# Search robot for collapsed buildings

**Who needs it**
- Our rescue crews must find and speak to survivors where people cannot safely enter. We want a remote-controlled tracked robot.
- Our own workshop will build and repair it. Track tension must be adjustable with hand tools, without opening the sealed body.

**Volume and cost**
- 60 robots a year.
- Build cost up to €30,000 each; tooling up to €30,000 in all.

**Size and mass**
- At most 490 mm wide, for openings of 520 mm.
- Stowed: at most 850 mm long and 550 mm high, without antennas.
- Mass 40 kg.

**Movement**
- 80 kg payload on level ground, turning on the spot, and on slopes of 35°.
- 200 mm steps and 350 mm gaps with 20 kg on board.
- 1.8 m/s on the flat, unloaded.
- It will slide off rubble and land on its running gear. This must not strip a drive.

**Energy and safety**
- 48 V supply, three hours of work per charge.
- At least half of the stored energy exchangeable on site, without tools.
- An emergency stop on the robot. With drive power cut, it must stay put on a 35° slope.

**Search equipment**
- Daylight and thermal pictures in every direction.
- Two-way speech.
- Our 1.4 GHz radio antennas, with N connectors (5/8-24 UNEF).

**Environment**
- IP67; mud, dust and grit.
- -20 to +50 °C.

## Design

## Loads from the ruin

I allow 46.1 kg for the robot. With 80 kg on board it weighs 126.1 kg × 9.81 = 1.24 kN.

- **Slope of 35°:** 1.24 kN × sin 35° = 710 N, or 39 N·m a side at the wheel's pitch radius of 109.5 mm.
- **Turn on the spot:** with friction of 0.7, 514 mm between axles and 340 mm between tracks, each side pushes 0.7 × 1,237 × 514 / (4 × 340) = 327 N. That is 36 N·m.
- **Lifting one end with 20 kg on board:** worked out in decision 5.

## Decisions

**1. Two main tracks and four swinging ones.** Plain tracks cross a 350 mm gap only if the axles stand 700 mm apart. With 242 mm wheels that makes 942 mm, against 850 allowed. Flippers at the front only would let the tail drop, since half the axle spacing is 257 mm. I therefore put a flipper at each corner, with its tip axle 344 mm out. Pressed to the ground, it reaches about 594 mm from the middle.

**2. The flippers swing in pairs.** One cross shaft turns both flippers of an end. Four separate drives would add two motors of 1.2 kg each to a robot that is already heavy. The price is that left and right cannot swing apart.

**3. The track motors stand beside the axles.** A motor in line with the wheel would block the cross shaft. Each front axle is therefore a tube of 40 mm outside and 33 mm inside, turned by a 2:1 roller chain. The motors are 169 mm long in a room 214 mm wide, so they stand one behind the other, with chains of 40 and 54 links.
- Torque: 1.27 N·m × 18 × 2 × 0.91 = 41.6 N·m rated. A 16:1 gearhead would give 37, short of the 39 for the slope. The driver limits the peak to 55.
- Speed: 6,000 rpm / 36 gives 1.9 m/s.
- Chain pull at peak: 55 N·m / 33.5 mm = 1.64 kN. The gearhead takes 2 kN.
- Bearings: the track's middle lies 4 mm outside the middle of the outer axle bearing, so the wheel hardly bends the axle.

**4. The main wheel also drives the flipper belt.** It reaches 11 mm under that belt's inner edge. The flippers need no motor or wiring for their belts. A spoked wheel carries the outer edge and idles on its own bearing.

**5. Flipper drives that slip.** To lift one end, a pair carries 66 kg × 9.81 × 257/858 = 194 N at 344 mm, or 67 N·m. An 80 W motor, a 256:1 gearhead and gears of 17 and 48 teeth give 82 N·m rated and 123 peak.
- A landing could load the gears far more, so the large gear is held between two friction linings: 2 × 0.3 × 10.3 kN × 24.7 mm = 153 N·m. The nut is set on the bench for 155.
- At that slip the gearhead sees 155 × 17/48 = 55 N·m. It stands 75 in a shock.
- If one flipper takes it all, its key carries 15.5 kN over 26 × 2.5 mm, or 238 MPa. That is under half the yield of 7075.
- An encoder reads the shaft itself, so slipping loses no position.

**6. Tension from outside.** The rear axle slides 3.5 mm each way. A screw draws it back to 250 N a strand. At peak the belt pulls 55 / 0.1095 = 502 N, which just slackens the loose run. Ten rollers a row, on a rail between the wheels, press the track to the ground.

**7. One milled hull.** A casting needs patterns from a small tooling budget. Welding would warp the long sealing rim. The hull is milled from 6061 and closed below by a 2.5 mm plate of 7075 with 30 screws. The screws lie outside an endless 2.5 mm cord, squeezed into a groove 1.9 mm deep. Lip seals close the axles, and O-rings sit under the wall fittings. Four carrying handles stand on the side plates, a pair toward each end: held by a front pair alone, 46 kg would tip and drop.

**8. Energy in five packs.** The packs hold 17.4 + 4 × 5.8 = 40.6 Ah, which over three hours allows 650 W on average. Four packs sit outside the hull inside the track loops, behind latched doors. The fifth hangs inside. Each feeds through an ideal diode, so none can take braking energy back. Three resistors burn it: 56² / 4 Ω = 784 W.

**9. Eyes, voice and leads.**
- A bought pan-tilt head with daylight and thermal cameras stands on a 106 mm post.
- A horn holds the speech capsule. N sockets carry the antennas.
- Leads run along the hull walls. Clips hold the motor cables away from the chains, and a guard covers the right chain where cables cross it.
- The stop button opens the contactor, and spring brakes fall in.

## Making 60 a year

- **Milled:** hull, side plates, rails, brackets and flipper plates. Many pockets have 6.5 mm corners, for a 12 mm cutter.
- **Turned:** axles, shafts, housings and hubs. Highly loaded ones are 7075.
- **Laser-cut:** belly, covers, trays and battery holders.
- **Wheels:** turned, milled and hobbed from PA12 bar, which hardly swells in water. This avoids injection moulds.
- **Belts:** rubber cured round aramid cords. Two belt shapes need two moulds.
- **Bought:** motors, drivers, bearings, seals, chains, packs and camera head.

## Assembly and service

1. Fit wall fittings, side plates and handles to the hull.
2. Build the axle units on the bench and fit them.
3. Label the leads and lay them with the trays, then fit the track drives.
4. Fit the flipper drives and slide the cross shafts through.
5. Fit hull pack, deck cover, post and head. Try the stop, then close the belly.
6. Add battery holders, the cross shafts' seals and bearings, main tracks and rails; tension the tracks.
7. Add flippers, their belts and the spoked wheels, then horn and antennas. Test for leaks last, since the shaft seals and the horn plate's screws also close the hull.

Both tracks are retensioned alike, since one shaft runs through both rear axles. A long socket reaches each housing's three nuts between the spokes. The rear flipper bracket's four deck screws are loosened too.

## Check against the brief

- **Width 490 mm:** missed. The tip screws make it 500.5 mm, which leaves about 10 mm a side in a 520 mm opening. I kept the 82 mm tracks and the motor room. The tracks must shrink to 76 mm and the flippers move in: 500.5 − 2 × 6 = 488.5 mm. The side packs and their holders must become flatter too, and longer if their 13 cells need it, or the inner tip screws overlap the door hinges by 207.1 − 205.75 = 1.35 mm.
- **Stowed size:** met, at 756 × 490 mm against 850 × 550, with the flippers leaning inward.
- **Mass 40 kg:** missed, at about 46 kg by adding up the parts. Packs alone are 7.8 kg. I see no cheap cure: will the buyer accept 46 kg, plus the load rack still to come?
- **80 kg, level and turning:** missed as yet; turning is to be tested. Rated torque covers it at a friction of 0.7, but there is no load rack, and the deck is crowded. A rack must go on the side plates, its height checked against tipping on 35° and, with its load, against the head's view to the rear.
- **35° with 80 kg:** missed as yet, for want of the rack. The rated torque covers the slope: 41.6 − 39 = 2.6 N·m to spare. That must also carry rack and the tracks' own friction: a long climb is to be tested, and if the motors overheat, stronger ones must go in. Long descents stay below 600 W / 710 N = 0.85 m/s.
- **Steps and gaps with 20 kg:** reach and rated torque suffice with the load in the middle. Right over the lifted axle it asks for 87 N·m, which only the peak covers. Grip is to be tested. With 80 kg, lifting one end needs 127 N·m, above the peak.
- **1.8 m/s:** met by gearing, at 1.9 m/s.
- **Landings:** to be tested. The flipper drives slip, but the track drives have no clutch: what a landing puts on their chains and gearheads has to be worked out, and if it is too much, a clutch must go in.
- **48 V:** met. **Three hours:** to be tested.
- **Half the energy exchangeable:** met, at 23.2 / 40.6 = 57%. The inner pack is charged in place.
- **Stop, and holding on 35°:** brakes are fitted; holding is to be tested.
- **Tension from outside:** hand tools reach all of it on the main tracks, but that the body stays sealed isn't shown. The four deck screws and the two rear axle housings seal by O-rings, which must seat again; a leak test after retensioning has to prove it. The flipper belts are set by slotted brackets at their tips.
- **Pictures in every direction:** missed downward. The head pans all round and tilts 80° down, which turns even the thermal window, set 36° up, to 44° down, where the yoke's edge cuts off the view. A tilt of 30° would leave it facing 6° up. From the tilt axis, 431 mm up, the tracks' outer edges, 242 mm high and 211 mm out, hide 242 × 211 / (431 − 242) = 270 mm of ground beside them. The tail handles' bars, 298 mm high and ending 490 mm behind that axis, hide strips as far as 431 × 490 / (431 − 298) = 1,588 mm behind it. The horn, 309 mm high and ending 269 mm behind the axis, hides ground as far as 431 × 269 / (431 − 309) = 950 mm, and each antenna a narrow strip at any distance. Straight down yoke and deck block the view; how to show what they all hide has to be worked out.
- **Speech, antennas:** met by the fitted equipment: a capsule with loudspeaker and microphone, and two N sockets with 5/8-24 UNEF threads.
- **IP67, mud, dust, grit and temperature:** to be tested.
- **Cost and tooling:** not costed. Bar-cut wheels, a milled hull and only two belt moulds serve them, but both must be worked out before release, against €30,000 each.
- **Own workshop:** still open. The buyer must say whether it can hob wheels, harden gears and cure belts; what it can't make must be ordered outside.

Other weak spots:
- Front and rear flippers can collide when folded flat, so the controller keeps them apart by their shafts' encoders.

- A motor change means opening the belly, a new trial of the stop before it is closed, and a new leak test.
- Some two-pin plugs inside are alike, and only labels and the trial of the stop guard against a swap. Each must be keyed to fit only its own socket; which plugs offer enough keys in the room on the boards has to be worked out.

The model that follows lacks these changes, and its release waits for all:
1. Add rack and keyed plugs; weigh again.
2. Redraw tracks and side packs with their holders, and find a way to show the hidden ground.
3. Ask the buyer about mass and workshop; work out cost, tooling and the landing loads on the track drives.

design.py (build123d, millimetres) builds the pieces and their assembly, and ends with product, the parts list, where each made piece names the folder of its shop programs. Its other words: bodies: what moves as one, the first standing still; joins: how the copies of a body hold; joints: a tree, each at 0 in the pose drawn; couples: gears, screws, belts and cables; rolls: how it runs on the floor; cables: drawn only; order: each copy with the way it comes from, and how far; show: about six seconds of the product at work; along: threaded on before the wire is fixed; carries: the load of its use; yearly: how many are made in a year; spec: the ratings, loads, sizes and flows of such a product; drives: what moves each axis; tools: tool points with their payload. Part 1 of 5:

FILE: design.py
"""Six-track search and rescue robot. The nose points to -x, the robot's left is -y."""
import math
from functools import cache

from build123d import *


# ---------------------------------------------------------------- axes and tracks
WHEEL_TEETH, TIP_TEETH, TRACK_TEETH, ARM_TEETH = 73, 26, 182, 124
TRACK_CLEATS, ARM_CLEATS = 45, 31
BELT_MODULE, BELT_BACKLASH = 3, 1.0
WHEEL_PITCH_R, TIP_PITCH_R = BELT_MODULE * WHEEL_TEETH / 2, BELT_MODULE * TIP_TEETH / 2
CORD = 0.4  # from a wheel's rim out to the belt's pitch line
WHEEL_R = WHEEL_PITCH_R - CORD
AXLE_X, AXLE_Z = (TRACK_TEETH - WHEEL_TEETH) * math.pi * BELT_MODULE / 4, 121
ARM = 344  # main axle to tip axle
REAR_LIFT = 29
ARM_ANGLE = {-1: 180 - REAR_LIFT - 8 * 360 / WHEEL_TEETH, 1: REAR_LIFT}  # from +x toward +z; the front pair stands eight teeth higher
BELT_BACK, BELT_TOOTH, TOOTH_ROOT, TOOTH_TIP = 2.6, 3, 2.4, 1.3
GUIDE_W, TRACK_GUIDE_H, ARM_GUIDE_H = 9, 8, 7  # the rib inside each belt
TRACK_GUIDE_LEAD, ARM_GUIDE_LEAD, GUIDE_NOTCH = 1.6, 0.8, (1.5, 0.8, 2)  # notches let the flipper's rib bend round the tip: floor, half widths
BELT_LAND, CORD_EDGE = 0.03 - CORD, 3  # the cords lie on the lands between the teeth, and end short of the edges
TRACK_Y, TRACK_W, ARM_Y, ARM_W = 170, 82, 231, 32
GUIDE_GAP, GUIDE_R = 10, WHEEL_R - TRACK_GUIDE_H - 0.6
TAKE_UP = 3.5  # the rear axle and the track motors slide so far each way, to tension tracks and chains
ENDS = SIDES = (-1, 1)
CORNERS = [(e, s) for e in ENDS for s in SIDES]

# ---------------------------------------------------------------- hull
HULL_Y, ROOM_Y, ROOM_R = 118, 107, 11
NOSE_X, TAIL_X, END_WALL = -331, 340, 11
DECK_Z, DECK_T, SKIN, NOSE_CHAMFER, NOSE_CHAMFER_Y = 168, 6, 2.5, 8, 102
CEILING_Z = DECK_Z - DECK_T
PAD_Z, PAD_Y0, PAD_Y1, PAD_X = 160, 34, 82, 264  # the deck is thicker over the flipper drives and under the post
BAY_X0, BAY_X1, BAY_Z = 60, 184, 101
SLOPE_X, SLOPE = 260, 15
RIM_Z, LIP_Z, LIP, RAMP = 64, 115, 26, 50  # underside
RAMP_RUN = (LIP_Z - RIM_Z) / math.tan(math.radians(RAMP))
FLANGE_T, FLANGE_H, FLANGE_OUT, FLANGE_R = 4, 12, 18, 8.5
FLANGE_Y = HULL_Y - FLANGE_T
GUSSET_T, GUSSET_R = 3, 3.5
FRONT_GUSSETS, REAR_GUSSETS, SLOPE_GUSSETS = (-290, -255, -215, -185, -145, -115, -75, -45, -5, 25), (214,), (38,)
TERRACES = (288, 300, 315, TAIL_X - END_WALL)  # steps of the tail's ceiling
CEILING_POCKETS = ((-320, -293, -107, 107), (-140, -76, -11, 50), (-150, -118, 72, 107), (-95, -50, -84, -34), (-54, 57, -61, 61), (-21, 31, -84, 84), (187, 229, 6, 32), (187, 216, 64, 107))
NOSE_WALL, NOSE_RECESS, DISC_D = 3, (58, 128, 158), 40  # a disc cutter thins the nose from inside: half its run, from z, to z
WALL_POCKETS = ((-324, -297, 128, 160), (-216, -85, 76, 162), (-80, 54, 129, 162), (-80, 54, 76, 103), (-80, -57, 76, 162), (-30, 30, 76, 162), (59, 185, 76, 96), (189, 213, 93, 149), (300, 318, 120, 147),
                *[(*sorted((e * x, e * (x + 22))), 69, 90) for e in ENDS for x in (6, 142)], (-198, -176, 69, 90), (-232, -210, 69, 90), (210, 232, 69, 84))
WALL_POCKET_D = 9
BULKHEADS = ((BAY_X0 - SKIN, -80, -32), (BAY_X0 - SKIN, -11, 80), (BAY_X1, -80, 80))  # x, from y, to y: the belly plate bears on them when it grounds
BELLY_T, BELLY_R, BELLY_HALF = 2.5, 20, HULL_Y - 0.2
BELLY_CORD, BELLY_GROOVE, GROOVE_DISC_D = 2.5, (1, 3.1, 1.9, 5), 16  # it runs inboard of all screws: land, width, depth, inner corner
GROOVE_ENDS = [x - e * (END_WALL - BELLY_GROOVE[0] + BELLY_GROOVE[3]) for e, x in zip(ENDS, (NOSE_X, TAIL_X))]  # where its sides meet its corners
BELLY_PITCH, BELLY_ROW, BELLY_EDGE, END_SCREW_Y = 68, 8, 4, 38
RAMP_SCREWS = {-1: (51,), 1: (17, 51)}  # down each ramp from its lip
COVER_X0, COVER_X1, COVER_Y, COVER_R, COVER_T, COVER_EDGE = -290, -152.5, 93, 20, 2, 6
COVER_CORD, COVER_GROOVE, HATCH = 2, (12, 3, 1.5), (-274, -222, -65, 13)  # groove: from the edge, width, depth

# ---------------------------------------------------------------- side plates, rails, batteries
PLATE_T, PLATE_X, PLATE_BROW, PLATE_TOP, PLATE_BOTTOM, PLATE_POCKET_D = 7, 357, 296, 203, 56, 5.5
PLATE_Y, PLATE_EDGE_R = HULL_Y + PLATE_T, 2
WINDOW_Z0, WINDOW_Z1, FRONT_WINDOW, BAY_POCKET = 79, 152, (-205, 166), (180, 178)  # far end and top
STRUT = ((52, 110), (68, 92))  # a strut over each rail foot takes its moment up to the deck: its edges below and above
PLATE_POCKETS = ((-336, -306, 100, 166), (-351, -312, 148, 178), (-351, -320, 106, 132), (288, 351, 163, 178), (-197, -143, 61, 92), (143, 180, 61, 92), (-20, 20, 140, 178), (-55, -32, 140, 178),
                 *[(*sorted((e * x0, e * x1)), 61, top) for e in ENDS for x0, x1, top in ((7, 40, 92), (212, 278, 75))])
PLATE_RECESSES, RECESS_Z0, PLATE_RIM = ((-190, -127), (-93, 76), (82, 154)), 183, 6  # along the top of the inner face; one more runs out to each end
DRAIN, DRAIN_D = (170, BAY_Z + 3), 8  # water leaves the open bay through each side plate, behind the rear wheel
SIDE_SCREWS_X, SIDE_SCREW_Z = (-204, -136, -81, 0, 81, 136, 204), 70
DECK_SCREWS_X, SLOPE_SCREWS, WALL_SCREWS = (-305, -235, -165, -95, -25, 45, 205, 250), (20, 70), ((-344, 140), (73, 115), (73, 155))
LUG_X, LUG, STRAP_EYE = -110, (26, 18, 8), (9.5, 5, 8, 2)  # eye: shoulder and its height, radii of ring and wire
HANDLES_X, HANDLE_Y, HANDLE_Z, HANDLE_FOOT, HANDLE_SCREWS = (-230, 192), 105, 290, 68, 50  # each carrying handle comes off with two screws
BAR_D, BAR_WALL, BAR_L, GRIP_D, GRIP_WALL, GRIP_L, GRIP_END = 16, 4, 108, 28, 3, 70, 13  # a bar's length runs to the grip's axis
BAR_PLUG = (3, 10)  # dome and shank
PLUG_FINS, FIN_PITCH, FIN_PRESS = 3, 3, 0.5  # soft fins take up the scatter of the tube's raw bore
ROLLER_D, ROLLER_W, ROLLER_PITCH, ROLLERS = 22, 8, 33, 10
ROLLER_Z = AXLE_Z - WHEEL_R + BELT_TOOTH + ROLLER_D / 2
RAIL_X, RAIL_TOP_X, RAIL_Z0, RAIL_Z1, RAIL_HALF, RAIL_WALL = 178, 150, 19, 44, 27, 6
FOOT_X, FOOT_W, FOOT_Z0, FOOT_Z1, FOOT_Y, FOOT_SCREWS = 81, 68, 39, 51, 190, 44
HEEL_T, HEEL_Z, HEEL_SCREW_Z, HEEL_NOTCH = 8, 66, 59.5, 13  # each foot stands up the side plate, and passes a side screw by a notch
EAR_Z, RAIL_END, RAIL_SKIN, ROLLER_BOSS = 34, (163, 31), 2, 12
CHANNEL_X, CHANNEL_HALF, CHANNEL_Z0, CHANNEL_FLOOR, CHANNEL_Z1, CHANNEL_FLARE = 172, 10, 15.7, 21.5, 25.5, (25, 3)  # guides the track's rib under the rail
CHANNEL_SCREWS_X, CHANNEL_BOSS_D = (-132, -44, 44, 132), 9
PACK_X, PACK_W, PACK_Z0, PACK_Z1, PACK_Y1 = 43.5, 84, 76, 176, 204.5
HOLDER_T, DOOR_W, KNUCKLE_W, KNUCKLE_CUT, CURL = 2, 60, 31, 10, 270
DOOR_NIB, DOOR_NIBS_Z = (1.5, 4), (88, 110, 132, 154)  # out from the edge, height
PIN_Y, PIN_D, EYE_R, TAB_Y = 203, 4, 2.1, 145
PIN_Z, PIN_HALF, PIN_CLIP_X = PACK_Z0 - HOLDER_T - EYE_R, 88, PACK_X + PACK_W / 2 + 0.3
E_CLIP = (3.2, 7, 0.6)  # DIN 6799: groove, outside, thickness
CRADLE_SCREW_X, CRADLE_SCREW_Z, SOCKET_Z, CRADLE_WINDOW, SHELF_WINDOW = 18, 160, 116, (-28, 28, 82, 150), (-22, 22, 146, 184)
FENCE_Y0, FENCE_Y1, FENCE_LEG, FENCE_PLAY, FENCE_LEAD = 150, 188, 6, 0.3, (18, 4)  # the cradle's turned-up edges lead the pack onto its plug
PLUG_D, PLUG_FLOAT, PLUG_Y0, PLUG_Y1 = 10, 0.9, 110, 135
PACK_SEAL, SOCKET_FLATS, SOCKET_FLANGE, SOCKET_COLLAR = (15, 21, 4), 22, 3.8, 6.3  # the pack squeezes this ring by a fifth against the socket's flange
DOOR_PAD, DOOR_PAD_GAP, DOOR_Y = (40, 3), 2, PIN_Y + EYE_R  # a foam pad on the door presses the pack home
LATCH_STUDS_Y, LATCH_PIVOT, KEEPER_Y, KEEPER_STUD_X = (187, 196), (179, 6), 137, 8
HOLDER_TOP = PACK_Z1 + 0.6 + HOLDER_T

# ---------------------------------------------------------------- axle units, measured from the centre plane
SPIGOT_D, SPIGOT_Y, BARREL_D, BARREL_Y, HOUSING_D, HOUSING_T, HOUSING_PCD = 70, 109, 69, 179, 92, 6, 82
AXLE_BEARING, AXLE_SEAL, SEAT_PRESS, SEAL_PRESS = (40, 62, 12), (45, 62, 7), 0.01, 0.2  # bearing rings sit on k5 and in M6
OUTER_BEARING_Y, WAIST, ORING_Y, ORING_GROOVE = 160, (136, 157), 113, (67.6, 2.2)  # groove for a 1.5 cord
AXLE_BORE, AXLE_FLANGE_D, AXLE_FLANGE_Y, WHEEL_SEAT_Y, NOSE_D, NOSE_Y = 33, 68, 180.5, 188, 44, 212
CLIP_T, CLIP_GROOVE, CLIP_END = 1.75, 37.5, 3.75  # DIN 471 for a 40 shaft
ORING_LEAD = 1  # the hull's bores open out so far, at 30 degrees
IDLER_BEARING_Y, IDLER_WAY, IDLER_RING, IDLER_GROOVE = 121, 52, (66, 2), (32.7, 35.4, 1.5)  # groove: radii and depth
IDLER_FRONT, IDLER_BACK, IDLER_HALF, IDLER_KNEE, IDLER_TAIL = -67, 77.5, 42, 22, 16
IDLER_STUDS, IDLER_STUD = ((-58, -36), (-58, 36), (68, 10)), (10, 16)  # so far out that a socket reaches their nuts between the spokes; metal end and length
IDLER_WINDOWS, PULL_Y = ((-61, -40, -27, 27), (40, 60, -16, 16)), HULL_Y + PLATE_T / 2
WHEEL_PCD, WHEEL_HUB_T, WHEEL_RING_T = 57, 8, 2
WHEEL_WALL, WHEEL_CUP_R, WHEEL_RIM_R, WHEEL_RIBS, WHEEL_RIB_R = 3, 37, 101.5, 12, 62
WHEEL_BAND_R, WHEEL_BAND_W = 97, 16  # a band backs the groove
WEB_HOLES = ((14, 100), (32, 152))  # diameter, pitch circle: mud falls out, and the socket for the idler nuts passes the large ones
SHAFT_FLATS, SHAFT_BODY_D, SHAFT_END_D, SHAFT_SEAT, SHAFT_SHOULDER, SHAFT_END = 24, 22, 20, (47, 90), 197, 240  # turned from hexagon bar
SHAFT_BEARING, SHAFT_SEAL, HUB_SEAL = (20, 37, 9), (SHAFT_BODY_D, 35, 7), (30, 37, 4)
SHAFT_SEAL_Y, SHAFT_FLOAT = 188.5, 0.4  # the float takes up the hull's width
ARM_KEY, ARM_KEY_Y = (6, 6, 32), 222.5  # DIN 6885: width, height, length
ARM_KEY_FLOOR, ARM_KEYWAY, END_THREAD = SHAFT_END_D / 2 - 3.5, SHAFT_END_D / 2 + 2.8, 17
DOGS, DOG_W, DOG_PLAY, DOG_FLOOR = 4, 8, 0.1, SPIGOT_Y + 0.3  # the sprocket's dogs lie in slots through the axle's wall

# ---------------------------------------------------------------- track drives
CHAIN_Y, PITCH, CHAIN_ROLLER, SPROCKET_T = 98, 9.525, 6.35, 5.3  # ISO 606, 06B-1
AXLE_SPROCKET, MOTOR_SPROCKET, CHAIN_LINKS, CHAIN_SLACK = 22, 11, {-1: 40, 1: 54}, 0.2
AXLE_SPROCKET_D, MOTOR_SPROCKET_D, MOTOR_HUB_D, SPROCKET_PLAY = 69.5, 37.5, 22, 0.04
MOTOR_Z, MOTOR_SQUARE, MOTOR_L, MOTOR_FACE_Y = 98, 60, 169, 79
MOTOR_PILOT, MOTOR_PCD, MOTOR_SHAFT, MOTOR_SET_Y = 50, 70, 14, 91.5
MOTOR_KEY, MOTOR_KEYWAY, MOTOR_HUB_Y, MOTOR_SHAFT_END = (5, 5, 22), MOTOR_SHAFT / 2 + 2.3, MOTOR_FACE_Y + 3.5, 105
BRACKET_T, BRACKET_W, MOTOR_FOOT, MOTOR_ROWS = 10, 64, (-26, 26, 65, 103), (72, 96)
SOLE_T, NUT_BAR, NUT_PITCH = 6, (30, 10, 6), 20  # each bracket's slotted foot is drawn against the deck by two nut bars
JACK_Y, JACK_Z, JACK_THREAD, JACK_HEAD = MOTOR_FACE_Y + BRACKET_T / 2, 154, 23, (10, 4)  # a jack screw in each bracket's front edge sets its chain and takes the pull
JACK_LUG = (-201, -189, 80, 151)  # its head bears on a lug under the deck: from x, to x, from y, underside
LOOM_WINDOW, CLIP_X, CLIP_SCREW_Z = (20, 130, 149), 26, 143  # window: half its length, sill, top
MOTOR_CABLE_D, LOOM_Y, LOOM_Z, P_CLIP = 5, 75, 135, (10, 3)  # P-clips hold the motors' cables inboard of the chains: width, tab
GUARD_T, GUARD_Y, GUARD_GAP = 2, 106, 0.5  # a guard roofs the right chain where the loom crosses it

# ---------------------------------------------------------------- flipper drives
MODULE, GEAR_TEETH, PINION_TEETH, GEAR_BACKLASH = 1.5, 48, 17, 0.08
GEAR_CENTRES, GEAR_ANGLE = MODULE * (GEAR_TEETH + PINION_TEETH) / 2, 35
SWING_MOTOR_D, SWING_MOTOR_L, SWING_FACE_Y, SWING_PILOT, SWING_PCD, SWING_SHAFT = 52, 130, 40, 32, 40, 22
SWING_REACH, SWING_FOOT_X, SWING_FOOT_Y, SWING_BAR_X, SWING_ROWS, SWING_WINDOW = 66, 22, 79, 47, (56.5, 72), (30, 58, -25, -2)
CLUTCH_Y0, CLUTCH_D, CLUTCH_SEAT, CLUTCH_FLANGE, HEX_PLAY = 50.5, 65, 35, 5.5, 0.06
LINING_D, LINING_T, LINING_CORD, GEAR_W, PRESSURE_T, CLUTCH_NUT = 61, 1.5, 2, 15, 4, (48, 8)  # an O-ring round each lining keeps the teeth's grease off it
DISC_SPRING, DISC_CONE, DISC_SPRINGS = (36, 71, 2), 0.65, 2  # nested; the cone is 2.6 when free. They press with 10.3 kN, and with 2 % less after 0.3 of wear
TANGS, TANG_R, TANG_SLOT, TANG_W, TANG_START = 3, 17, 6, 5.5, 30  # they keep the pressure plate, and so the nut, from turning with the gear
GEAR_Y = CLUTCH_Y0 + CLUTCH_FLANGE + LINING_T
PRESSURE_Y = GEAR_Y + GEAR_W + LINING_T
SPRING_Y, TANG_FLOOR = PRESSURE_Y + PRESSURE_T, PRESSURE_Y - 1
NUT_Y = SPRING_Y + DISC_SPRINGS * DISC_SPRING[2] + DISC_CONE  # the nut is set on the bench until the gear slips at 155 N m
CLUTCH_Y1, CLUTCH_RELIEF, CLUTCH_NOSE = NUT_Y + CLUTCH_NUT[1], (SPRING_Y, SPRING_Y + 3), SWING_FACE_Y + 0.5
SET_SCREW_Y, GEAR_PLAY, BUSH_PLAY = CLUTCH_Y0 + CLUTCH_FLANGE / 2, 0.06, 0.05
PINION_FLATS, PINION_SHANK, PINION_Y, PINION_HUB_D = 14, 20, 44, 21
CLUTCH_BUSH, CHEEK_BUSH = (CLUTCH_SEAT, 39, 8, 47, 2), (12, 14, 8, 20, 1)  # bore, outside, sleeve's length, flange, flange's thickness
CLUTCH_BUSH_Y = CLUTCH_Y0 - 0.2 - CLUTCH_BUSH[4]
BUSH_Y, BUSH_BOSS_R, PILLAR, GEAR_ROOM = 75, 15.2, (29, 18), 38.2  # an outer cheek on a pillar carries the pinion's free end
JOURNAL_D, JOURNAL_Y, PINION_END = CHEEK_BUSH[0] - BUSH_PLAY, BUSH_Y - CHEEK_BUSH[4] - 0.3, BUSH_Y + CHEEK_BUSH[2]
ENCODER_D, ENCODER_T, ENCODER_PCD, ENCODER_COLLAR = 44, 8, 54, (32, 7)
ENCODER_SET = (0, -ENCODER_COLLAR[0] / 2, SWING_FACE_Y - ENCODER_T - ENCODER_COLLAR[1] / 2, (0, -1, 0))

# ---------------------------------------------------------------- flippers
WEB_T, WEB_POCKET, DEEP_POCKET, RIM_T, RIM_PLAY = 6, 1.5, 2, 2.5, 0.6  # the pockets are deeper away from the root
STRIP_T, STRIP_LEAD, STRIP_SINK, STRIP_SCREWS = 3, 2, 0.4, (98, 192, 286)  # the belt slides on polyethylene strips
KEEL_W, KEEL_H, KEEL_PLAY, GROOVE_FLOOR, GROOVE_FLARE = 14, 4, 0.2, -1.4, (15, 1)  # each has a groove for the belt's rib, in a keel that is let into the rim
RIM_TAPER, HAUNCH_Z = (24, 6), (KEEL_W + KEEL_PLAY) / 2 + RIM_T  # the rims narrow toward the tip: run, and how much a side
RIM_FROM, RIM_TO, RIM_GUSSETS = 80, 304, [112 + 28.5 * k for k in range(6)]
ARM_ROOT_R, ARM_END = 52, 322
WINDOW_X, WINDOW_MARGIN, WINDOW_R = (172, 257), 30, 7
HUB_D, HUB_FLANGE_D, HUB_FLANGE_T, HUB_SHOULDER_D, HUB_PCD = 30, 62, 7, 34, 49
WHEEL_BEARING, WHEEL_BEARING_Y, WHEEL_RECESS = (30, 42, 10), 237, (39, 54)
CAP_FLANGE_D, CAP_FLANGE_T, CAP_PCD = 72, 2.5, 63
CAP_D, CAP_Y, FACE_R, FACE_STEP, WHEEL_DISC_T, END_WASHER_D, END_RECESS = 54, 250, 105.5, 2, 4, 34, (15, 4.5)
HUB_RING_BORE, HUB_RING_PCD = 36, 47.5
HUB_RING_T = CAP_Y - WHEEL_BEARING_Y - WHEEL_BEARING[2]  # it reaches down to the bearing
SPOKES, SPOKE_W, SPOKE_T, SPOKE_R0, SPOKE_R1, SPOKE_BOW, SPOKE_LEAD = 16, 10, 8, 58, 99, 3.5, -1.5
SLIDER_X, SLIDER_W, SLIDER_T, SLIDER_BOLT_X, SLIDER_BOLT_Y, SLIDER_SLOT = 278, 32, 3, 294, 9.5, 13
TIP_BEARING, TIP_BOSS_D, TIP_BOSS_Z, TIP_AXLE_Z, TIP_WHEEL_BORE = (10, 22, 6), 27, 8.5, 12.5, 18.1
TIP_CAP_D, TIP_CAP_T, TIP_CAP_RECESS, TIP_PCD = 39, 2, (15, 1.5), 29
TIP_FACE_Z = ARM_W / 2 + FACE_STEP

# ---------------------------------------------------------------- deck equipment
POD_Z, POD_H, POD_HALF, POD_FRONT, POD_DEEP, POD_END, POD_CHAMFER = 139, 40, 98, 62, 23, 7, 5
LAMP_PITCH, POD_SCREW_Y, POD_SEAT, POD_ROOM, POD_SET_X = 42, 80, 6, (136, 30, 13.5), -17
NECK_PLAY, CAMERA_FLAT, RING_NUT = 0.2, 0.5, (26, 4)  # what must stand upright sits in a plain hole, and a nut or screws draw it onto its O-ring
GASKET_W, GASKET_T, GASKET_REBATE = 3, 1.5, 1.2
POST_X, POST_D, POST_BORE, POST_FLANGE_D, POST_FLANGE_T, POST_PCD, POST_WAY = -190, 35, 29, 62, 7, 47, 18
HEAD_Z, HEAD_BASE_D, HEAD_BASE_H, HEAD_R, TILT_Z, CHEEK_Y, PAN = 274, 124, 35, 59, 431, 37, 45
YOKE_SEAM_Z = -63.5  # from the tilt axis
POST_H, POST_NECK_BORE, POST_GROOVE = HEAD_Z - DECK_Z, 25, (27, 29.2, 1.15)  # the O-ring lies outside the screws, which have their own under their heads
HEAD_STEP, HEAD_SPIGOT, HEAD_RING, HEAD_SCREWS = 11, 20, 16, (0, 110, 250)  # down from the head's base; the uneven screws let it go on one way only
MODULE_X0, MODULE_X1, MODULE_Y, MODULE_T, MODULE_SCREWS = -92, 12, 100, 5, [(x, y) for x in (-84, 5) for y in (-92, 92)]
MODULE_SKIN, MODULE_POCKETS = 1.5, ((-87, -26, -32, 84), (-22, 7, 16, 74), (-22, 7, -84, -2))
HORN_Y, HORN_Z, HORN_R, HORN_X0, HORN_X1, MOUTH_R, HORN_THREAD, THROAT_X = 45, 240, 50, -58, 80, 69, 97, 46
CLAMP_X, CLAMP_W, CLAMP_R, CLAMP_FOOT, CLAMP_SLIT, CLAMP_SEAT, CLAMP_SCREW_R, CLAMP_FIX_Y = -16, 28, 61, 50, 6, 9, 55.5, 38
HORN_LEAD_X, THROAT_T, THROAT_R, CAPSULE_THREAD, HORN_CAP_WALL = -44, 4.5, 42, 30, 2
HORN_RING, HORN_LAND, HORN_LEAD_IN = 95, 3.5, (0.4, 1)  # the cap's O-ring seals on a plain land ahead of the thread: its bore, the land's depth, rise and run of the lead-in
CLAMP_RELIEF = (8, 22, 50)  # the bore bears on two lands: depth and width between them, degrees from the slit
NOSE_BUSH, HORN_BUSH = (14, NOSE_WALL, 10), (6, 2.5, 2.6)  # hole, wall and bore; the pod's plugs pass the bore, the horn's grips its lead
RING_CORD, RING_GROOVE = 1.5, (2, 1.15)  # an O-ring lies under the shoulder of every wall fitting
BEACON, GNSS, DECK_GLANDS = (-38, -63), (-128, -58), ((-100, -91), (-125, 64), (-125, -20))
GNSS_SIZE, FITTING_T, FITTING_SCREWS = (48, 54, 14), 3, 23
GNSS_EARS = ((-12, 30.5), (27.5, 0))  # two screws free it from over the left drive's screw
N_THREAD = (15.88, 1.058)  # 5/8-24 UNEF
ANTENNA_X, ANTENNA_Y, ANTENNA_TOP = 228, 92, 738
SOCKET, BUTTON, DISPLAY_AT = (213, 48), (213, -10), 33
DISPLAY_WALL, DISPLAY_SPOT, DISPLAY_PEG = 3, 22, (3, 2, 17)  # spot face for its nut; peg: diameter, length, place
TAIL_Z, STOP_Y, REAR_EYE_Y, VENT_Y = 131, 88, -62, 10

# ---------------------------------------------------------------- electrics
TRAY_T, EAR_T, STANDOFF_D, STANDOFF_H, BOARD_T, BOARD_INSET = 4, 2.5, 4.2, 8, 1.6, 4.5
FRONT_TRAY, REAR_TRAY = (-150, -58, -30, 57), (62, 182, -92, 92)
FRONT_TRAY_SCREWS, REAR_TRAY_SCREWS = ((-144, -14), (-65, -24), (-64, 50)), [(x, y) for x in (70, 174) for y in (-87, 87)]
FRONT_TRAY_Z, REAR_TRAY_Z, SPACER = CEILING_Z - TRAY_T, BAY_Z - SKIN - TRAY_T, (5.5, 25)
COMPUTER, RADIO, CONTROL_BOARD = (-126, 23, 44, 52, 18), (-78, 14, 32, 56, 16), (-248, -26, 48, 96)  # centre x, y, length, width, height
DRIVERS, CONTACTOR, POWER_BOARD = [(83, 58, 40, 52, 18), (83, -67, 40, 34, 18)], (75, 2, 28, 26, 22), (154, 0, 56, 140)
RESISTOR, RESISTOR_X, RESISTORS_Y, RESISTOR_PAD = (38, 25.4, 12, 2, 30.2), 245, (-14.5, 24, 62.5), (231, 82)  # SOT-227: length, width, height, base, screws; they sit on a pad of the rear deck
XT60, XT60_BODY, XT60_NOSE, XT60_PLUG, XT60_HOLE = (15.6, 8.2, 7.2), (-7.65, 2), 7.7, 21, 2.7  # width, height, pitch; the socket's body from its pins
POWER_PLUGS = {"swing driver": (-13.4, -39.5), "hull pack": (-11.1, -18), "contactor": (-6.1, -3), "track driver": (-12.1, 17.4),  # from the board's middle
               "front left pack": (-7.5, -56.4), "rear left pack": (12.5, -56.4), "front right pack": (-12.5, 56.4), "rear right pack": (7.5, 56.4),
               "charger": (-4, -39.8), "gauge": (23, 19), "button": (23, 28), "stop": (23, 37), "12 V": (21.5, -36)}
FUSE_PEGS, FUSE_PEG_D = ((-2.2, 20.4), (8.8, -24.4)), 2.4  # they locate the blade fuses' holders
MAIN_SOCKETS = [POWER_PLUGS[name] for name in ("contactor", "track driver")]  # set back from the edge, so that a plug can be drawn with its lead bent
CONTROL_PLUGS = {"12 V": (16, -27), "drives": (17, -17), "coil": (17, -8), "rear encoder": (17, 2), "beacon": (17, 10), "radio": (17, 18), "stop": (17, 26),
                 "computer": (12, 34.5), "head": (0, 22), "left lamp": (-18, -22), "right lamp": (-18, 14), "front encoder": (-18, 25)}
HULL_PACK, HULL_PACK_SCREWS = (6, 100, 184, 92), [(x, y) for x in (-30, 42) for y in (-70, 70)]  # centre x, length, width, height

# ---------------------------------------------------------------- screws
COARSE = {2.5: 0.45, 3: 0.5, 4: 0.7, 5: 0.8, 6: 1.0, 8: 1.25}
CLEARANCE = {2.5: 2.9, 3: 3.4, 4: 4.5, 5: 5.5, 6: 6.6, 8: 9}
CAP_HEAD = {3: (5.5, 2.5), 4: (7, 3), 5: (8.5, 4)}  # diameter, key
BUTTON_HEAD = {2.5: (4.7, 1.3, 1.5), 3: (5.7, 1.65, 2), 4: (7.6, 2.2, 2.5), 5: (9.5, 2.75, 3), 6: (10.5, 3.3, 4), 8: (14, 4.4, 5)}  # diameter, height, key
LOCK_NUT = {3: (5.5, 2.4, 4), 5: (8, 4.7, 6.2)}  # flats, hexagon's height, height
THIN_NUT = {8: (13, 4), 12: (18, 6)}  # flats, height
FLAT_HEAD = 2.24  # ISO 10642: head diameter over thread diameter

UP, DOWN = (Align.CENTER, Align.CENTER, Align.MIN), (Align.CENTER, Align.CENTER, Align.MAX)
CUT = Mode.SUBTRACT


# ================================================================ helpers
def polar(r, degrees):
    return r * math.cos(math.radians(degrees)), r * math.sin(math.radians(degrees))


def spot(x, y, z, way=(0, 0, 1)):
    """A screw's or hole's place: on the face, its z pointing out of the material."""
    return Plane((x, y, z), z_dir=way).location


def ring_of(pcd, count, z, start=0, down=False):
    return [Pos(*polar(pcd / 2, start + 360 * k / count), z) * Rot(180 * down, 0, 0) for k in range(count)]


def sunk(places, depth):
    return [p * Pos(0, 0, -depth) for p in places]


def drill(places, d, depth):
    with Locations(*places):
        Cylinder(d / 2, depth, align=DOWN, mode=CUT)


def tap_blind(places, d, depth):
    drill(places, d, depth)
    drill(places, d - COARSE[d], depth + 2 * COARSE[d])


def countersink(places, d, depth):
    drill(places, CLEARANCE[d], depth)
    with Locations(*places):
        Cone(d / 2, FLAT_HEAD * d / 2, (FLAT_HEAD - 1) * d / 2, align=DOWN, mode=CUT)


def lead_in(places, d, size=0.5, angle=45):
    with Locations(*places):
        Cone(d / 2, d / 2 + size, size / math.tan(math.radians(angle)), align=DOWN, mode=CUT)


def take_up_slots(points, on):
    """Slots for M5 screws, along x of that plane."""
    with BuildSketch(on) as slots, Locations(*points):
        SlotCenterToCenter(2 * TAKE_UP, CLEARANCE[5])
    return slots.sketch


def hexagon(across_flats, z):
    with BuildSketch(Plane.XY.offset(z)) as outline:
        RegularPolygon(across_flats / 2, 6, major_radius=False)
    return outline.sketch


def half_section(*corners):
    """The section to revolve about z, from corners (r, z) or (r, z, chamfer)."""
    points = []
    for k, corner in enumerate(corners):
        here = Vector(corner[:2])
        beside = [Vector(corners[j % len(corners)][:2]) for j in (k - 1, k + 1)]
        points += [here + (p - here).normalized() * corner[2] for p in beside] if len(corner) > 2 else [here]
    with BuildSketch(Plane.XZ) as section:
        Polygon(*points, align=None)
    return section.sketch


def shape(*corners, on=Plane.XY):
    """A flat outline from corners (u, v) or (u, v, radius)."""
    area = sum(a[0] * b[1] - a[1] * b[0] for a, b in zip(corners, corners[1:] + corners[:1]))
    with BuildSketch(on) as outline:
        Polygon(*[c[:2] for c in (corners if area > 0 else corners[::-1])], align=None)
        for c in corners:
            if len(c) > 2:
                fillet(outline.vertices().sort_by_distance((c[0], c[1], 0))[0], c[2])
    return outline.sketch


def panel(u0, u1, v0, v1, radius=0, on=Plane.XY):
    with BuildSketch(on) as outline, Locations(((u0 + u1) / 2, (v0 + v1) / 2)):
        RectangleRounded(u1 - u0, v1 - v0, radius) if radius else Rectangle(u1 - u0, v1 - v0)
    return outline.sketch


def strip(start, heading, legs, bends, thickness, on):
    """The section of a bent sheet, which lies left of its way: straight legs, and between them bends (degrees to the left, inner radius)."""
    here, under, over = Vector(start), [], []
    left = lambda angle: Vector(polar(1, angle + 90))
    for leg, bend in zip(legs, [*bends, None]):
        if leg:
            there = here + Vector(polar(leg, heading))
            under.append(Edge.make_line(here, there))
            over.append(Edge.make_line(here + left(heading) * thickness, there + left(heading) * thickness))
            here = there
        if bend:
            reach = bend[1] + thickness if bend[0] > 0 else -bend[1]
            centre = here + left(heading) * reach
            for edges, r in ((under, reach), (over, reach - thickness)):
                edges.append(Edge.make_three_point_arc(*[centre - left(heading + bend[0] * f) * r for f in (0, 0.5, 1)]))
            heading += bend[0]
            here = centre - left(heading) * reach
    ends = [Edge.make_line(under[0] @ 0, over[0] @ 0), Edge.make_line(under[-1] @ 1, over[-1] @ 1)]
    return on * Face(Wire(under + over + ends))


def toothed(module, teeth, outer, backlash, z, first=0):
    """Involute teeth of 20 degrees; the first stands so many pitches from +x."""
    pitch_r = module * teeth / 2
    base, root = pitch_r * math.cos(math.radians(20)), pitch_r - 1.25 * module
    involute = lambda r: math.tan(a := math.acos(min(1, base / r))) - a
    half = lambda r: math.degrees((math.pi * module / 2 - backlash) / (2 * pitch_r) + involute(pitch_r) - involute(r))
    low = max(base, root)
    flank = (low, (low + outer) / 2, outer)
    edges = []
    for k in range(teeth):
        a, step = 360 * (k + first) / teeth, 360 / teeth
        for way in SIDES:
            edges.append(Edge.make_three_point_arc(*[polar(r, a + way * half(r)) for r in flank]))
            if low > root:
                edges.append(Edge.make_line(polar(root, a + way * half(low)), polar(low, a + way * half(low))))
        edges.append(Edge.make_three_point_arc(*[polar(outer, a + f * half(outer)) for f in (-1, 0, 1)]))
        edges.append(Edge.make_three_point_arc(*[polar(root, a + turn) for turn in (half(low), step / 2, step - half(low))]))
    return Pos(0, 0, z) * Face(Wire(edges))


def pulley(teeth, z):
    """Teeth for the tracks: a gear's, topped just under the pitch line, with a gap on +x."""
    return toothed(BELT_MODULE, teeth, BELT_MODULE * teeth / 2 - CORD, BELT_BACKLASH, z, 0.5)


def taper(r1, r2, centres):
    """The angle by which the strands round two wheels close in."""
    return math.degrees(math.asin((r1 - r2) / centres))


def loop(r1, r2, centres):
    """The face inside a belt round two wheels, at the origin and on +x."""
    a = 90 - taper(r1, r2, centres)
    big, small = [Vector(polar(r1, t)) for t in (a, 180, -a)], [Vector(polar(r2, t)) + (centres, 0) for t in (-a, 0, a)]
    return Face(Wire([Edge.make_three_point_arc(*big), Edge.make_line(big[2], small[0]), Edge.make_three_point_arc(*small), Edge.make_line(small[2], big[0])]))


def round_loop(r1, r2, centres, count, start, teeth=None):
    """count even places on such a belt, x pointing outward; the first lies start degrees past the back of the first wheel. A chain's links are counted on its sprockets' teeth."""
    a = 90 - taper(r1, r2, centres)
    per_degree = [t * PITCH / 360 for t in teeth] if teeth else [math.radians(r1), math.radians(r2)]
    back, strand, front = (180 - a) * per_degree[0], centres * math.sin(math.radians(a)), 2 * a * per_degree[1]
    length, places = 2 * back + 2 * strand + front, []
    for k in range(count):
        run = (start * per_degree[0] + k * length / count) % length
        way, run = (1, run) if run < length / 2 else (-1, length - run)
        if run < back:
            places.append(Rot(0, 0, way * (run / per_degree[0] - 180)) * Pos(r1, 0))
        elif run < back + strand:
            places.append(Rot(0, 0, -way * a) * Pos(r1, way * (run - back)))
        else:
            places.append(Pos(centres, 0) * Rot(0, 0, way * ((run - back - strand) / per_degree[1] - a)) * Pos(r2, 0))
    return places


def angle_at(places, centres):
    """The direction, from the second wheel's centre, of the foremost of these places."""
    foremost = max((p.position for p in places), key=lambda p: p.X)
    return math.degrees(math.atan2(foremost.Y, foremost.X - centres))


def keyway(width, reach, z0, z1):
    """A broached keyway in a bore, toward +x."""
    extrude(panel(0, reach, -width / 2, width / 2, on=Plane.XY.offset(z0)), z1 - z0, mode=CUT)


def key_seat(key, floor, z):
    """A milled seat with round ends in a shaft, toward +x."""
    with BuildSketch(Plane((floor, 0, z), x_dir=(0, 0, 1), z_dir=(1, 0, 0))) as seat:
        SlotOverall(key[2], key[0])
    return seat.sketch


# ================================================================ places
def sprocket_r(teeth):
    return PITCH / 2 / math.sin(math.pi / teeth)


def chain_centres(side):
    free = CHAIN_LINKS[side] - (AXLE_SPROCKET + MOTOR_SPROCKET) / 2
    return PITCH / 4 * (free + math.sqrt(free**2 - 2 * ((AXLE_SPROCKET - MOTOR_SPROCKET) / math.pi) ** 2)) - CHAIN_SLACK


def chain_dip(side):
    return math.degrees(math.asin((AXLE_Z - MOTOR_Z) / chain_centres(side)))


def chain_rollers(side):
    return round_loop(sprocket_r(AXLE_SPROCKET), sprocket_r(MOTOR_SPROCKET), chain_centres(side), CHAIN_LINKS[side], -chain_dip(side), (AXLE_SPROCKET, MOTOR_SPROCKET))


def motor_x(side):
    return -AXLE_X + polar(chain_centres(side), chain_dip(side))[0]


def across(x, z, side, turn=0):
    """A frame on the centre plane whose z points out to that side, its x turned from +x toward +z."""
    return Pos(x, 0, z) * Rot(0, -turn, 0) * Rot(-90 * side, 0, 0)


def hung(x, z, side):
    """The same with its y pointing down."""
    return Pos(x, 0, z) * Rot(0, 0, 90 - 90 * side) * Rot(-90, 0, 0)


def tip_centre(end):
    run, rise = polar(ARM, ARM_ANGLE[end])
    return end * AXLE_X + run, AXLE_Z + rise


MAIN_BELT_TEETH = round_loop(WHEEL_PITCH_R, WHEEL_PITCH_R, 2 * AXLE_X, TRACK_TEETH, 180 / WHEEL_TEETH)
ARM_BELT_START = -REAR_LIFT % (360 / WHEEL_TEETH)
ARM_BELT_TEETH = round_loop(WHEEL_PITCH_R, TIP_PITCH_R, ARM, ARM_TEETH, ARM_BELT_START)
ARM_BELT_GAPS = round_loop(WHEEL_PITCH_R, TIP_PITCH_R, ARM, ARM_TEETH, ARM_BELT_START + 180 / WHEEL_TEETH)
ARM_TAPER = taper(WHEEL_PITCH_R, TIP_PITCH_R, ARM)
RIM_R = WHEEL_R - BELT_TOOTH - RIM_PLAY - STRIP_T  # from the axle to the flipper's rim
SLOPE_PLANE = Plane((SLOPE_X, 0, DECK_Z), x_dir=(polar(1, SLOPE)[0], 0, -polar(1, SLOPE)[1]), z_dir=(polar(1, SLOPE)[1], 0, polar(1, SLOPE)[0]))
DECK_PLANE = Plane.XY.offset(DECK_Z)
SWING_AT = Pos(*polar(GEAR_CENTRES, GEAR_ANGLE)) * Rot(0, 0, GEAR_ANGLE)

FLANGE_SCREWS = ([(x, DECK_Z + FLANGE_H / 2) for x in DECK_SCREWS_X] + list(WALL_SCREWS)
                 + [tuple(SLOPE_PLANE.from_local_coords((u, 0, FLANGE_H / 2)))[::2] for u in SLOPE_SCREWS])
RAMP_HOLES = [Pos(x - e * LIP, s * (HULL_Y - BELLY_EDGE), LIP_Z) * Rot(0, -e * RAMP, 0) * spot(-e * run, 0, 0, (0, 0, -1)) for e, x in zip(ENDS, (NOSE_X, TAIL_X)) for run in RAMP_SCREWS[e] for s in SIDES]
LEVEL_SCREWS = ([((k - (BELLY_ROW - 1) / 2) * BELLY_PITCH, s * (HULL_Y - BELLY_EDGE), RIM_Z) for s in SIDES for k in range(BELLY_ROW)]
                + [(x - e * inset, s * y, LIP_Z) for e, x in zip(ENDS, (NOSE_X, TAIL_X)) for inset, y in ((BELLY_EDGE, END_SCREW_Y), (2 * BELLY_EDGE, HULL_Y - BELLY_EDGE)) for s in SIDES])
BELLY_HOLES = RAMP_HOLES + [spot(*p, (0, 0, -1)) for p in LEVEL_SCREWS]
ROLLERS_X = [(k - (ROLLERS - 1) / 2) * ROLLER_PITCH for k in range(ROLLERS)]
RAIL_SCREWS_X = [e * FOOT_X + s * FOOT_SCREWS / 2 for e in ENDS for s in SIDES]
RAIL_SCREW_Z = (FOOT_Z0 + FOOT_Z1) / 2
LUG_Z = DECK_Z + FLANGE_H + LUG[1] / 2 + 1
MOTOR_BARS = [Pos(motor_x(s), s * y) for s in SIDES for y in MOTOR_ROWS]
SWING_BARS = [Pos(e * (AXLE_X - SWING_BAR_X), -e * y) for e in ENDS for y in SWING_ROWS]
COVER_Z = DECK_Z - COVER_T


def deck_fixings(bars):
    """Where the screws of these nut bars sit: in the deck, or in its rebate under the cover."""
    points = [(bar * Pos(e * NUT_PITCH / 2, 0)).position for bar in bars for e in ENDS]
    return [Pos(p.X, p.Y, COVER_Z if p.X < COVER_X1 and abs(p.Y) < COVER_Y else DECK_Z) for p in points]


MOTOR_FIXINGS, SWING_FIXINGS = deck_fixings(MOTOR_BARS), deck_fixings(SWING_BARS)
COVER_HOLES = ([Pos(COVER_X0 + COVER_EDGE, k * (COVER_Y - COVER_R), DECK_Z) for k in (-1, 0, 1)] + [Pos(COVER_X1 - COVER_EDGE, s * 58, DECK_Z) for s in SIDES]
               + [Pos((COVER_X0 + COVER_X1) / 2 + e * 25, s * (COVER_Y - COVER_EDGE), DECK_Z) for e, s in CORNERS])
CHANNEL_HOLES = [spot(x, TRACK_Y, CHANNEL_FLOOR, (0, 0, -1)) for x in CHANNEL_SCREWS_X]
STRIPS = [Rot(0, 0, -s * ARM_TAPER) * Pos(0, s * RIM_R) * Rot(-90 * s, 0, 0) for s in SIDES]
STRIP_HOLES = [Pos(x, 0, GROOVE_FLOOR - STRIP_SINK) for x in STRIP_SCREWS]
HEAD_HOLES = [Rot(0, 0, turn) * spot(POST_D / 2, 0, -HEAD_STEP / 2, (1, 0, 0)) for turn in HEAD_SCREWS]
HEAD_THREADS = sunk(HEAD_HOLES, (POST_D - POST_BORE) / 2)
POST_HOLES = [Pos(POST_X, 0) * p for p in ring_of(POST_PCD, 4, DECK_Z, 45)]
HOUSING_HOLES = ring_of(HOUSING_PCD, 6, PLATE_Y + HOUSING_T)
WHEEL_HOLES = ring_of(WHEEL_PCD, 6, WHEEL_SEAT_Y)
HUB_HOLES = ring_of(HUB_PCD, 6, 0, 30)
TIP_HOLES = ring_of(TIP_PCD, 6, TIP_FACE_Z)
CAP_HOLES = ring_of(CAP_PCD, 4, WHEEL_BEARING_Y, 45, down=True)
HUB_RING_HOLES = ring_of(HUB_RING_PCD, 6, HUB_RING_T, 15)
MOTOR_HOLES = ring_of(MOTOR_PCD, 4, MOTOR_FACE_Y, 45)
CLIP_HOLES = [spot(e * CLIP_X, MOTOR_Z - CLIP_SCREW_Z, MOTOR_FACE_Y, (0, 0, -1)) for e in ENDS]
GUARD_HOLES = [Pos(e * CLIP_X, MOTOR_Z - CLIP_SCREW_Z, MOTOR_FACE_Y + BRACKET_T + GUARD_T) for e in ENDS]
DISPLAY = SLOPE_PLANE.location * Pos(DISPLAY_AT, 0)
FITTING_HOLES = [Pos(e * FITTING_SCREWS / 2, s * FITTING_SCREWS / 2, FITTING_T) for e, s in CORNERS]
GNSS_HOLES = [Pos(x, y, FITTING_T) for x, y in GNSS_EARS]

FITTING_FIXINGS = [Pos(*at, DECK_Z) * hole for at, holes in ((SOCKET, FITTING_HOLES), (BUTTON, FITTING_HOLES), (GNSS, GNSS_HOLES)) for hole in holes]
RESISTOR_HOLES = [Pos(0, s * RESISTOR[4] / 2) for s in SIDES]
SWING_HOLES = [SWING_AT * p for p in ring_of(SWING_PCD, 4, SWING_FACE_Y, 45)]
ENCODER_HOLES = ring_of(ENCODER_PCD, 2, SWING_FACE_Y, GEAR_ANGLE + 90, down=True)
MODULE_Z = DECK_Z + MODULE_T
MODULE_FIXINGS = [(CLAMP_X, HORN_Y + s * CLAMP_FIX_Y) for s in SIDES] + [(BEACON[0], BEACON[1] + s * 20) for s in SIDES]
COVER_SCREWS = [(0, 35), (-34, 0), (34, 0), (-34, -48), (34, -48)]  # on the pan yoke's side covers, from the tilt axis


def unit_ears(unit):
    return [(unit[0], unit[1] + s * (unit[3] / 2 + 4)) for s in SIDES]


def board_holes(board):
    return [(board[0] + e * (board[2] / 2 - BOARD_INSET), board[1] + s * (board[3] / 2 - BOARD_INSET)) for e, s in CORNERS]


# ================================================================ hull
def flange_recess(on, x0, x1, gussets):
    """What the mill takes from between the two edge flanges, leaving their gussets."""
    foot = FLANGE_Y - FLANGE_H
    with BuildPart() as recess:
        extrude(shape((-foot, 0), (foot, 0), (FLANGE_Y + 1, FLANGE_H + 1), (-FLANGE_Y - 1, FLANGE_H + 1), on=Plane.YZ.offset(x0)), x1 - x0)
        stops = [x0 - 5, *[g + s * GUSSET_T / 2 for g in gussets for s in SIDES], x1 + 5]
        for a, b in zip(stops[::2], stops[1::2]):
            extrude(panel(a, b, -FLANGE_Y, FLANGE_Y, GUSSET_R), FLANGE_H + 1)
    return on * recess.part


def slope_z(x):
    return DECK_Z - (x - SLOPE_X) * math.tan(math.radians(SLOPE))


def terrace_z(x):
    return round(slope_z(x) - SKIN - 0.3)


def cover_outline(inset, z):
    return panel(COVER_X0 + inset, COVER_X1 - inset, inset - COVER_Y, COVER_Y - inset, COVER_R - inset, Plane.XY.offset(z))


def resistor_places():
    return [Pos(RESISTOR_X, y, terrace_z(TERRACES[0])) * Rot(180, 0, 0) for y in RESISTORS_Y]


def rim_bends(inward=0):
    """The four bends (x, z, radius) of the hull's rim, or of a line that far inside the metal."""
    run, hollow, round_ = LIP + inward * math.tan(math.radians(RAMP / 2)), BELLY_R + BELLY_T + inward, BELLY_R - inward
    return [(NOSE_X + run, LIP_Z + inward, hollow), (NOSE_X + run + RAMP_RUN, RIM_Z + inward, round_), (TAIL_X - run - RAMP_RUN, RIM_Z + inward, round_), (TAIL_X - run, LIP_Z + inward, hollow)]


def belly_fold(inner, thickness, short=0):
    """Start, legs and bends of a sheet that follows the hull's rim, its upper face lying inner below it, and that ends short of nose and tail."""
    hollow, lean = BELLY_R + BELLY_T, math.tan(math.radians(RAMP / 2))
    lip, ramp = LIP - hollow * lean - short, math.hypot(RAMP_RUN, LIP_Z - RIM_Z) - (hollow + BELLY_R) * lean
    floor = TAIL_X - NOSE_X - 2 * (LIP + RAMP_RUN + BELLY_R * lean)
    down, up = (-RAMP, hollow - inner - thickness), (RAMP, BELLY_R + inner)
    return (NOSE_X + short, LIP_Z - inner - thickness), [lip, ramp, floor, ramp, lip], [down, up, up, down]


def groove_outline(outward):
    """The inner edge of the belly seal's groove as seen from below, or a line that far outside it."""
    land, corner = BELLY_GROOVE[0] + outward, BELLY_GROOVE[3] + outward
    return panel(NOSE_X + END_WALL - land, TAIL_X - END_WALL + land, -ROOM_Y - land, ROOM_Y + land, corner, Plane.XY.offset(LIP_Z))


def belly_groove():
    """Along each side a disc cutter follows the rim and runs out on the lips; across the lips an end mill joins the two."""
    land, width, depth, _ = BELLY_GROOVE
    start, legs, bends = belly_fold(-depth, depth, GROOVE_ENDS[0] - NOSE_X)
    with BuildPart() as groove:
        extrude(groove_outline(width) - groove_outline(0) - panel(*GROOVE_ENDS, -HULL_Y, HULL_Y, on=Plane.XY.offset(LIP_Z)), depth)
        for s in SIDES:
            middle = Plane.XZ.offset(s * (ROOM_Y + land + width / 2))
            extrude(strip(start, 0, legs, bends, depth, middle), width / 2, both=True)
            with Locations(middle), Locations(*[(x, LIP_Z + depth - GROOVE_DISC_D / 2) for x in GROOVE_ENDS]):
                Cylinder(GROOVE_DISC_D / 2, width)
    return groove.part


@cache
def make_hull():
    top, front, back = DECK_Z + FLANGE_H, NOSE_X - FLANGE_OUT, TAIL_X + FLANGE_H
    with BuildPart() as hull:
        extrude(shape((front, LIP_Z), *rim_bends(), (back, LIP_Z), (back, slope_z(back) + FLANGE_H / polar(1, SLOPE)[0], 4),
                      (SLOPE_X + FLANGE_H * math.tan(math.radians(SLOPE / 2)), top), (BAY_X1, top), (BAY_X1, BAY_Z),
                      (BAY_X0 + FLANGE_OUT, BAY_Z), (BAY_X0 + FLANGE_OUT, top, 4), (front + FLANGE_H, top, 4), (front, DECK_Z, 4), on=Plane.XZ), HULL_Y, both=True)
        # the skin lies between two edge flanges
        for x0, x1, z in ((front - 20, NOSE_X, RIM_Z), (BAY_X0, BAY_X1 - 20, BAY_Z), (TAIL_X, back + 20, RIM_Z)):
            extrude(panel(x0, x1, -FLANGE_Y, FLANGE_Y, FLANGE_R, Plane.XY.offset(z)), top, mode=CUT)
        add(flange_recess(DECK_PLANE, front, BAY_X0 + 30, FRONT_GUSSETS), mode=CUT)
        add(flange_recess(DECK_PLANE, BAY_X1 - 10, SLOPE_X + 10, REAR_GUSSETS), mode=CUT)
        add(flange_recess(SLOPE_PLANE, -5, 110, SLOPE_GUSSETS), mode=CUT)
        tip, size = (NOSE_X - 1, DECK_Z - NOSE_CHAMFER - 1), NOSE_CHAMFER + 2  # the nose's chamfer runs out short of the flanges
        extrude(shape(tip, (tip[0] + size, tip[1] + size), (tip[0] - size, tip[1] + size), on=Plane.XZ), NOSE_CHAMFER_Y, both=True, mode=CUT)
        with Locations(*[(tip[0], s * NOSE_CHAMFER_Y, tip[1]) for s in SIDES]):
            Cone(0, size, size, align=UP, mode=CUT)
        for s in SIDES:  # a gusset ends each flange of the nose; a second, lower one would stand in the belly plate's way
            extrude(shape((NOSE_X, s * FLANGE_Y), (front, s * FLANGE_Y), (NOSE_X, s * (FLANGE_Y - FLANGE_H), FLANGE_R), (NOSE_X, s * (FLANGE_Y - 2 * FLANGE_H)), (NOSE_X + 1, s * FLANGE_Y),
                          on=Plane.XY.offset(LIP_Z)), GUSSET_T)
        # rooms, open to the belly
        nose, tail = NOSE_X + END_WALL, TAIL_X - END_WALL
        bay, rear, step, post = BAY_X0 - SKIN, BAY_X1 + SKIN, SLOPE_X + 10, POST_PCD / 2 + 1.5
        (lug_x0, lug_x1, lug_y, lug_z), (sink_x, sink_y) = JACK_LUG, RESISTOR_PAD
        for x0, x1, ceiling in [(nose, tail, BAY_Z - SKIN), (nose, bay, lug_z)] + [(rear, x, terrace_z(x)) for x in TERRACES]:
            extrude(panel(x0, x1, -ROOM_Y, ROOM_Y, ROOM_R), ceiling, mode=CUT)
        half = [(nose, ROOM_Y, ROOM_R), (lug_x0, ROOM_Y, ROOM_R), (lug_x0, lug_y), (lug_x1, lug_y), (lug_x1, ROOM_Y, ROOM_R), (bay, ROOM_Y, ROOM_R)]
        front_room = shape(*half, *[(c[0], -c[1], *c[2:]) for c in half[::-1]])
        round_sink = [(sink_x, sink_y), (step, sink_y, ROOM_R), (step, ROOM_Y, ROOM_R), (rear, ROOM_Y, ROOM_R)]
        for room in (front_room, shape((rear, -ROOM_Y, ROOM_R), (step, -ROOM_Y, ROOM_R), (step, -PAD_Y0, ROOM_R), (sink_x, -PAD_Y0), *round_sink)):
            extrude(room, PAD_Z, mode=CUT)
        pad = shape((-PAD_X, PAD_Y0), (POST_X - post, PAD_Y0, ROOM_R), (POST_X - post, -post), (POST_X + post, -post), (POST_X + post, PAD_Y1),
                    (lug_x1, PAD_Y1, ROOM_R), (lug_x1, ROOM_Y), (lug_x0, ROOM_Y), (lug_x0, PAD_Y1, ROOM_R), (-PAD_X, PAD_Y1))
        for beside in (front_room - pad, shape((rear, -PAD_Y0, ROOM_R), (sink_x, -PAD_Y0, ROOM_R), *round_sink), panel(rear, step, -ROOM_Y, -PAD_Y1, ROOM_R)):
            extrude(beside, CEILING_Z, mode=CUT)
        run, z0, z1 = NOSE_RECESS
        with BuildSketch(Plane.XY.offset(z0)), Locations((NOSE_X + NOSE_WALL + DISC_D / 2, 0)):
            SlotCenterToCenter(2 * run, DISC_D, rotation=90)
        extrude(amount=z1 - z0, mode=CUT)
        add(belly_groove(), mode=CUT)
        for x, y0, y1 in BULKHEADS:
            extrude(panel(x, x + SKIN, y0, y1, on=Plane.XY.offset(RIM_Z)), BAY_Z - SKIN - RIM_Z)
        for pocket in CEILING_POCKETS:
            extrude(panel(*pocket, ROOM_R), DECK_Z - SKIN, mode=CUT)
        for s in SIDES:
            wall = lambda points: [spot(x, s * HULL_Y, z, (0, s, 0)) for x, z in points]
            for pocket in WALL_POCKETS:
                extrude(panel(*pocket, 6.5, Plane.XZ.offset(-s * HULL_Y)), WALL_POCKET_D, both=True, mode=CUT)
            drill(wall([(-AXLE_X, AXLE_Z)]), SPIGOT_D, HULL_Y - ROOM_Y)
            lead_in(wall([(-AXLE_X, AXLE_Z)]), SPIGOT_D, ORING_LEAD, 30)
            drill(wall([(AXLE_X, AXLE_Z)]), IDLER_WAY, HULL_Y - ROOM_Y)
            drill(wall((AXLE_X + x, AXLE_Z + z) for x, z in IDLER_STUDS), 5, HULL_Y - ROOM_Y)
            drill(wall((e * PACK_X, SOCKET_Z) for e in ENDS), 12, HULL_Y - ROOM_Y)
            drill(wall(FLANGE_SCREWS), CLEARANCE[4], FLANGE_T)
            tap_blind(wall((x, SIDE_SCREW_Z) for x in SIDE_SCREWS_X), 4, 8.2)
        tap_blind(BELLY_HOLES, 4, 8.7)
        tap_blind([place * hole for place in resistor_places() for hole in RESISTOR_HOLES], 4, 7.1)
        # deck
        deck = lambda points: [Pos(x, y, DECK_Z) for x, y in points]
        edge, width, depth = COVER_GROOVE
        extrude(cover_outline(-0.3, COVER_Z), COVER_T, mode=CUT)
        extrude(cover_outline(edge, COVER_Z) - cover_outline(edge + width, COVER_Z), -depth, mode=CUT)
        extrude(panel(*HATCH, 8.5, DECK_PLANE), -DECK_T, mode=CUT)
        tap_blind(COVER_HOLES, 3, 9)
        countersink([Pos(x, y, COVER_Z) for x, y in board_holes(CONTROL_BOARD)], 3, DECK_T)
        countersink(MOTOR_FIXINGS + SWING_FIXINGS + deck(HULL_PACK_SCREWS), 5, DECK_Z - PAD_Z)
        drill(POST_HOLES + deck(MODULE_SCREWS) + deck(FRONT_TRAY_SCREWS), 4, DECK_Z - PAD_Z)
        drill(deck([(POST_X, 0)]), POST_WAY, DECK_Z - PAD_Z)
        tap_blind(sunk(FITTING_FIXINGS, FITTING_T), 2.5, 3.7)
        drill(deck(DECK_GLANDS), 8, DECK_T)
        drill(deck((ANTENNA_X, s * ANTENNA_Y) for s in SIDES), N_THREAD[0], DECK_T)
        drill(deck([SOCKET, BUTTON]), 20 + NECK_PLAY, DECK_T)
        drill([DISPLAY], 8 + NECK_PLAY, DISPLAY_WALL)
        drill(sunk([DISPLAY], DISPLAY_WALL), DISPLAY_SPOT, DECK_T)
        drill([DISPLAY * Pos(0, DISPLAY_PEG[2])], DISPLAY_PEG[0] + NECK_PLAY, DISPLAY_PEG[1] + 0.5)
        drill([Pos(x, y, BAY_Z) for x, y in REAR_TRAY_SCREWS], CLEARANCE[4], SKIN)
        # nose and tail
        drill([spot(NOSE_X, k * LAMP_PITCH, POD_Z, (-1, 0, 0)) for k in (-1, 0, 1)], NOSE_BUSH[0], END_WALL)
        tap_blind([spot(NOSE_X, s * POD_SCREW_Y, POD_Z, (-1, 0, 0)) for s in SIDES], 4, 7.2)
        for y, d in ((STOP_Y, 16), (REAR_EYE_Y, 12 + NECK_PLAY), (VENT_Y, 12)):
            drill([spot(TAIL_X, y, TAIL_Z, (1, 0, 0))], d, END_WALL)
    return hull.part
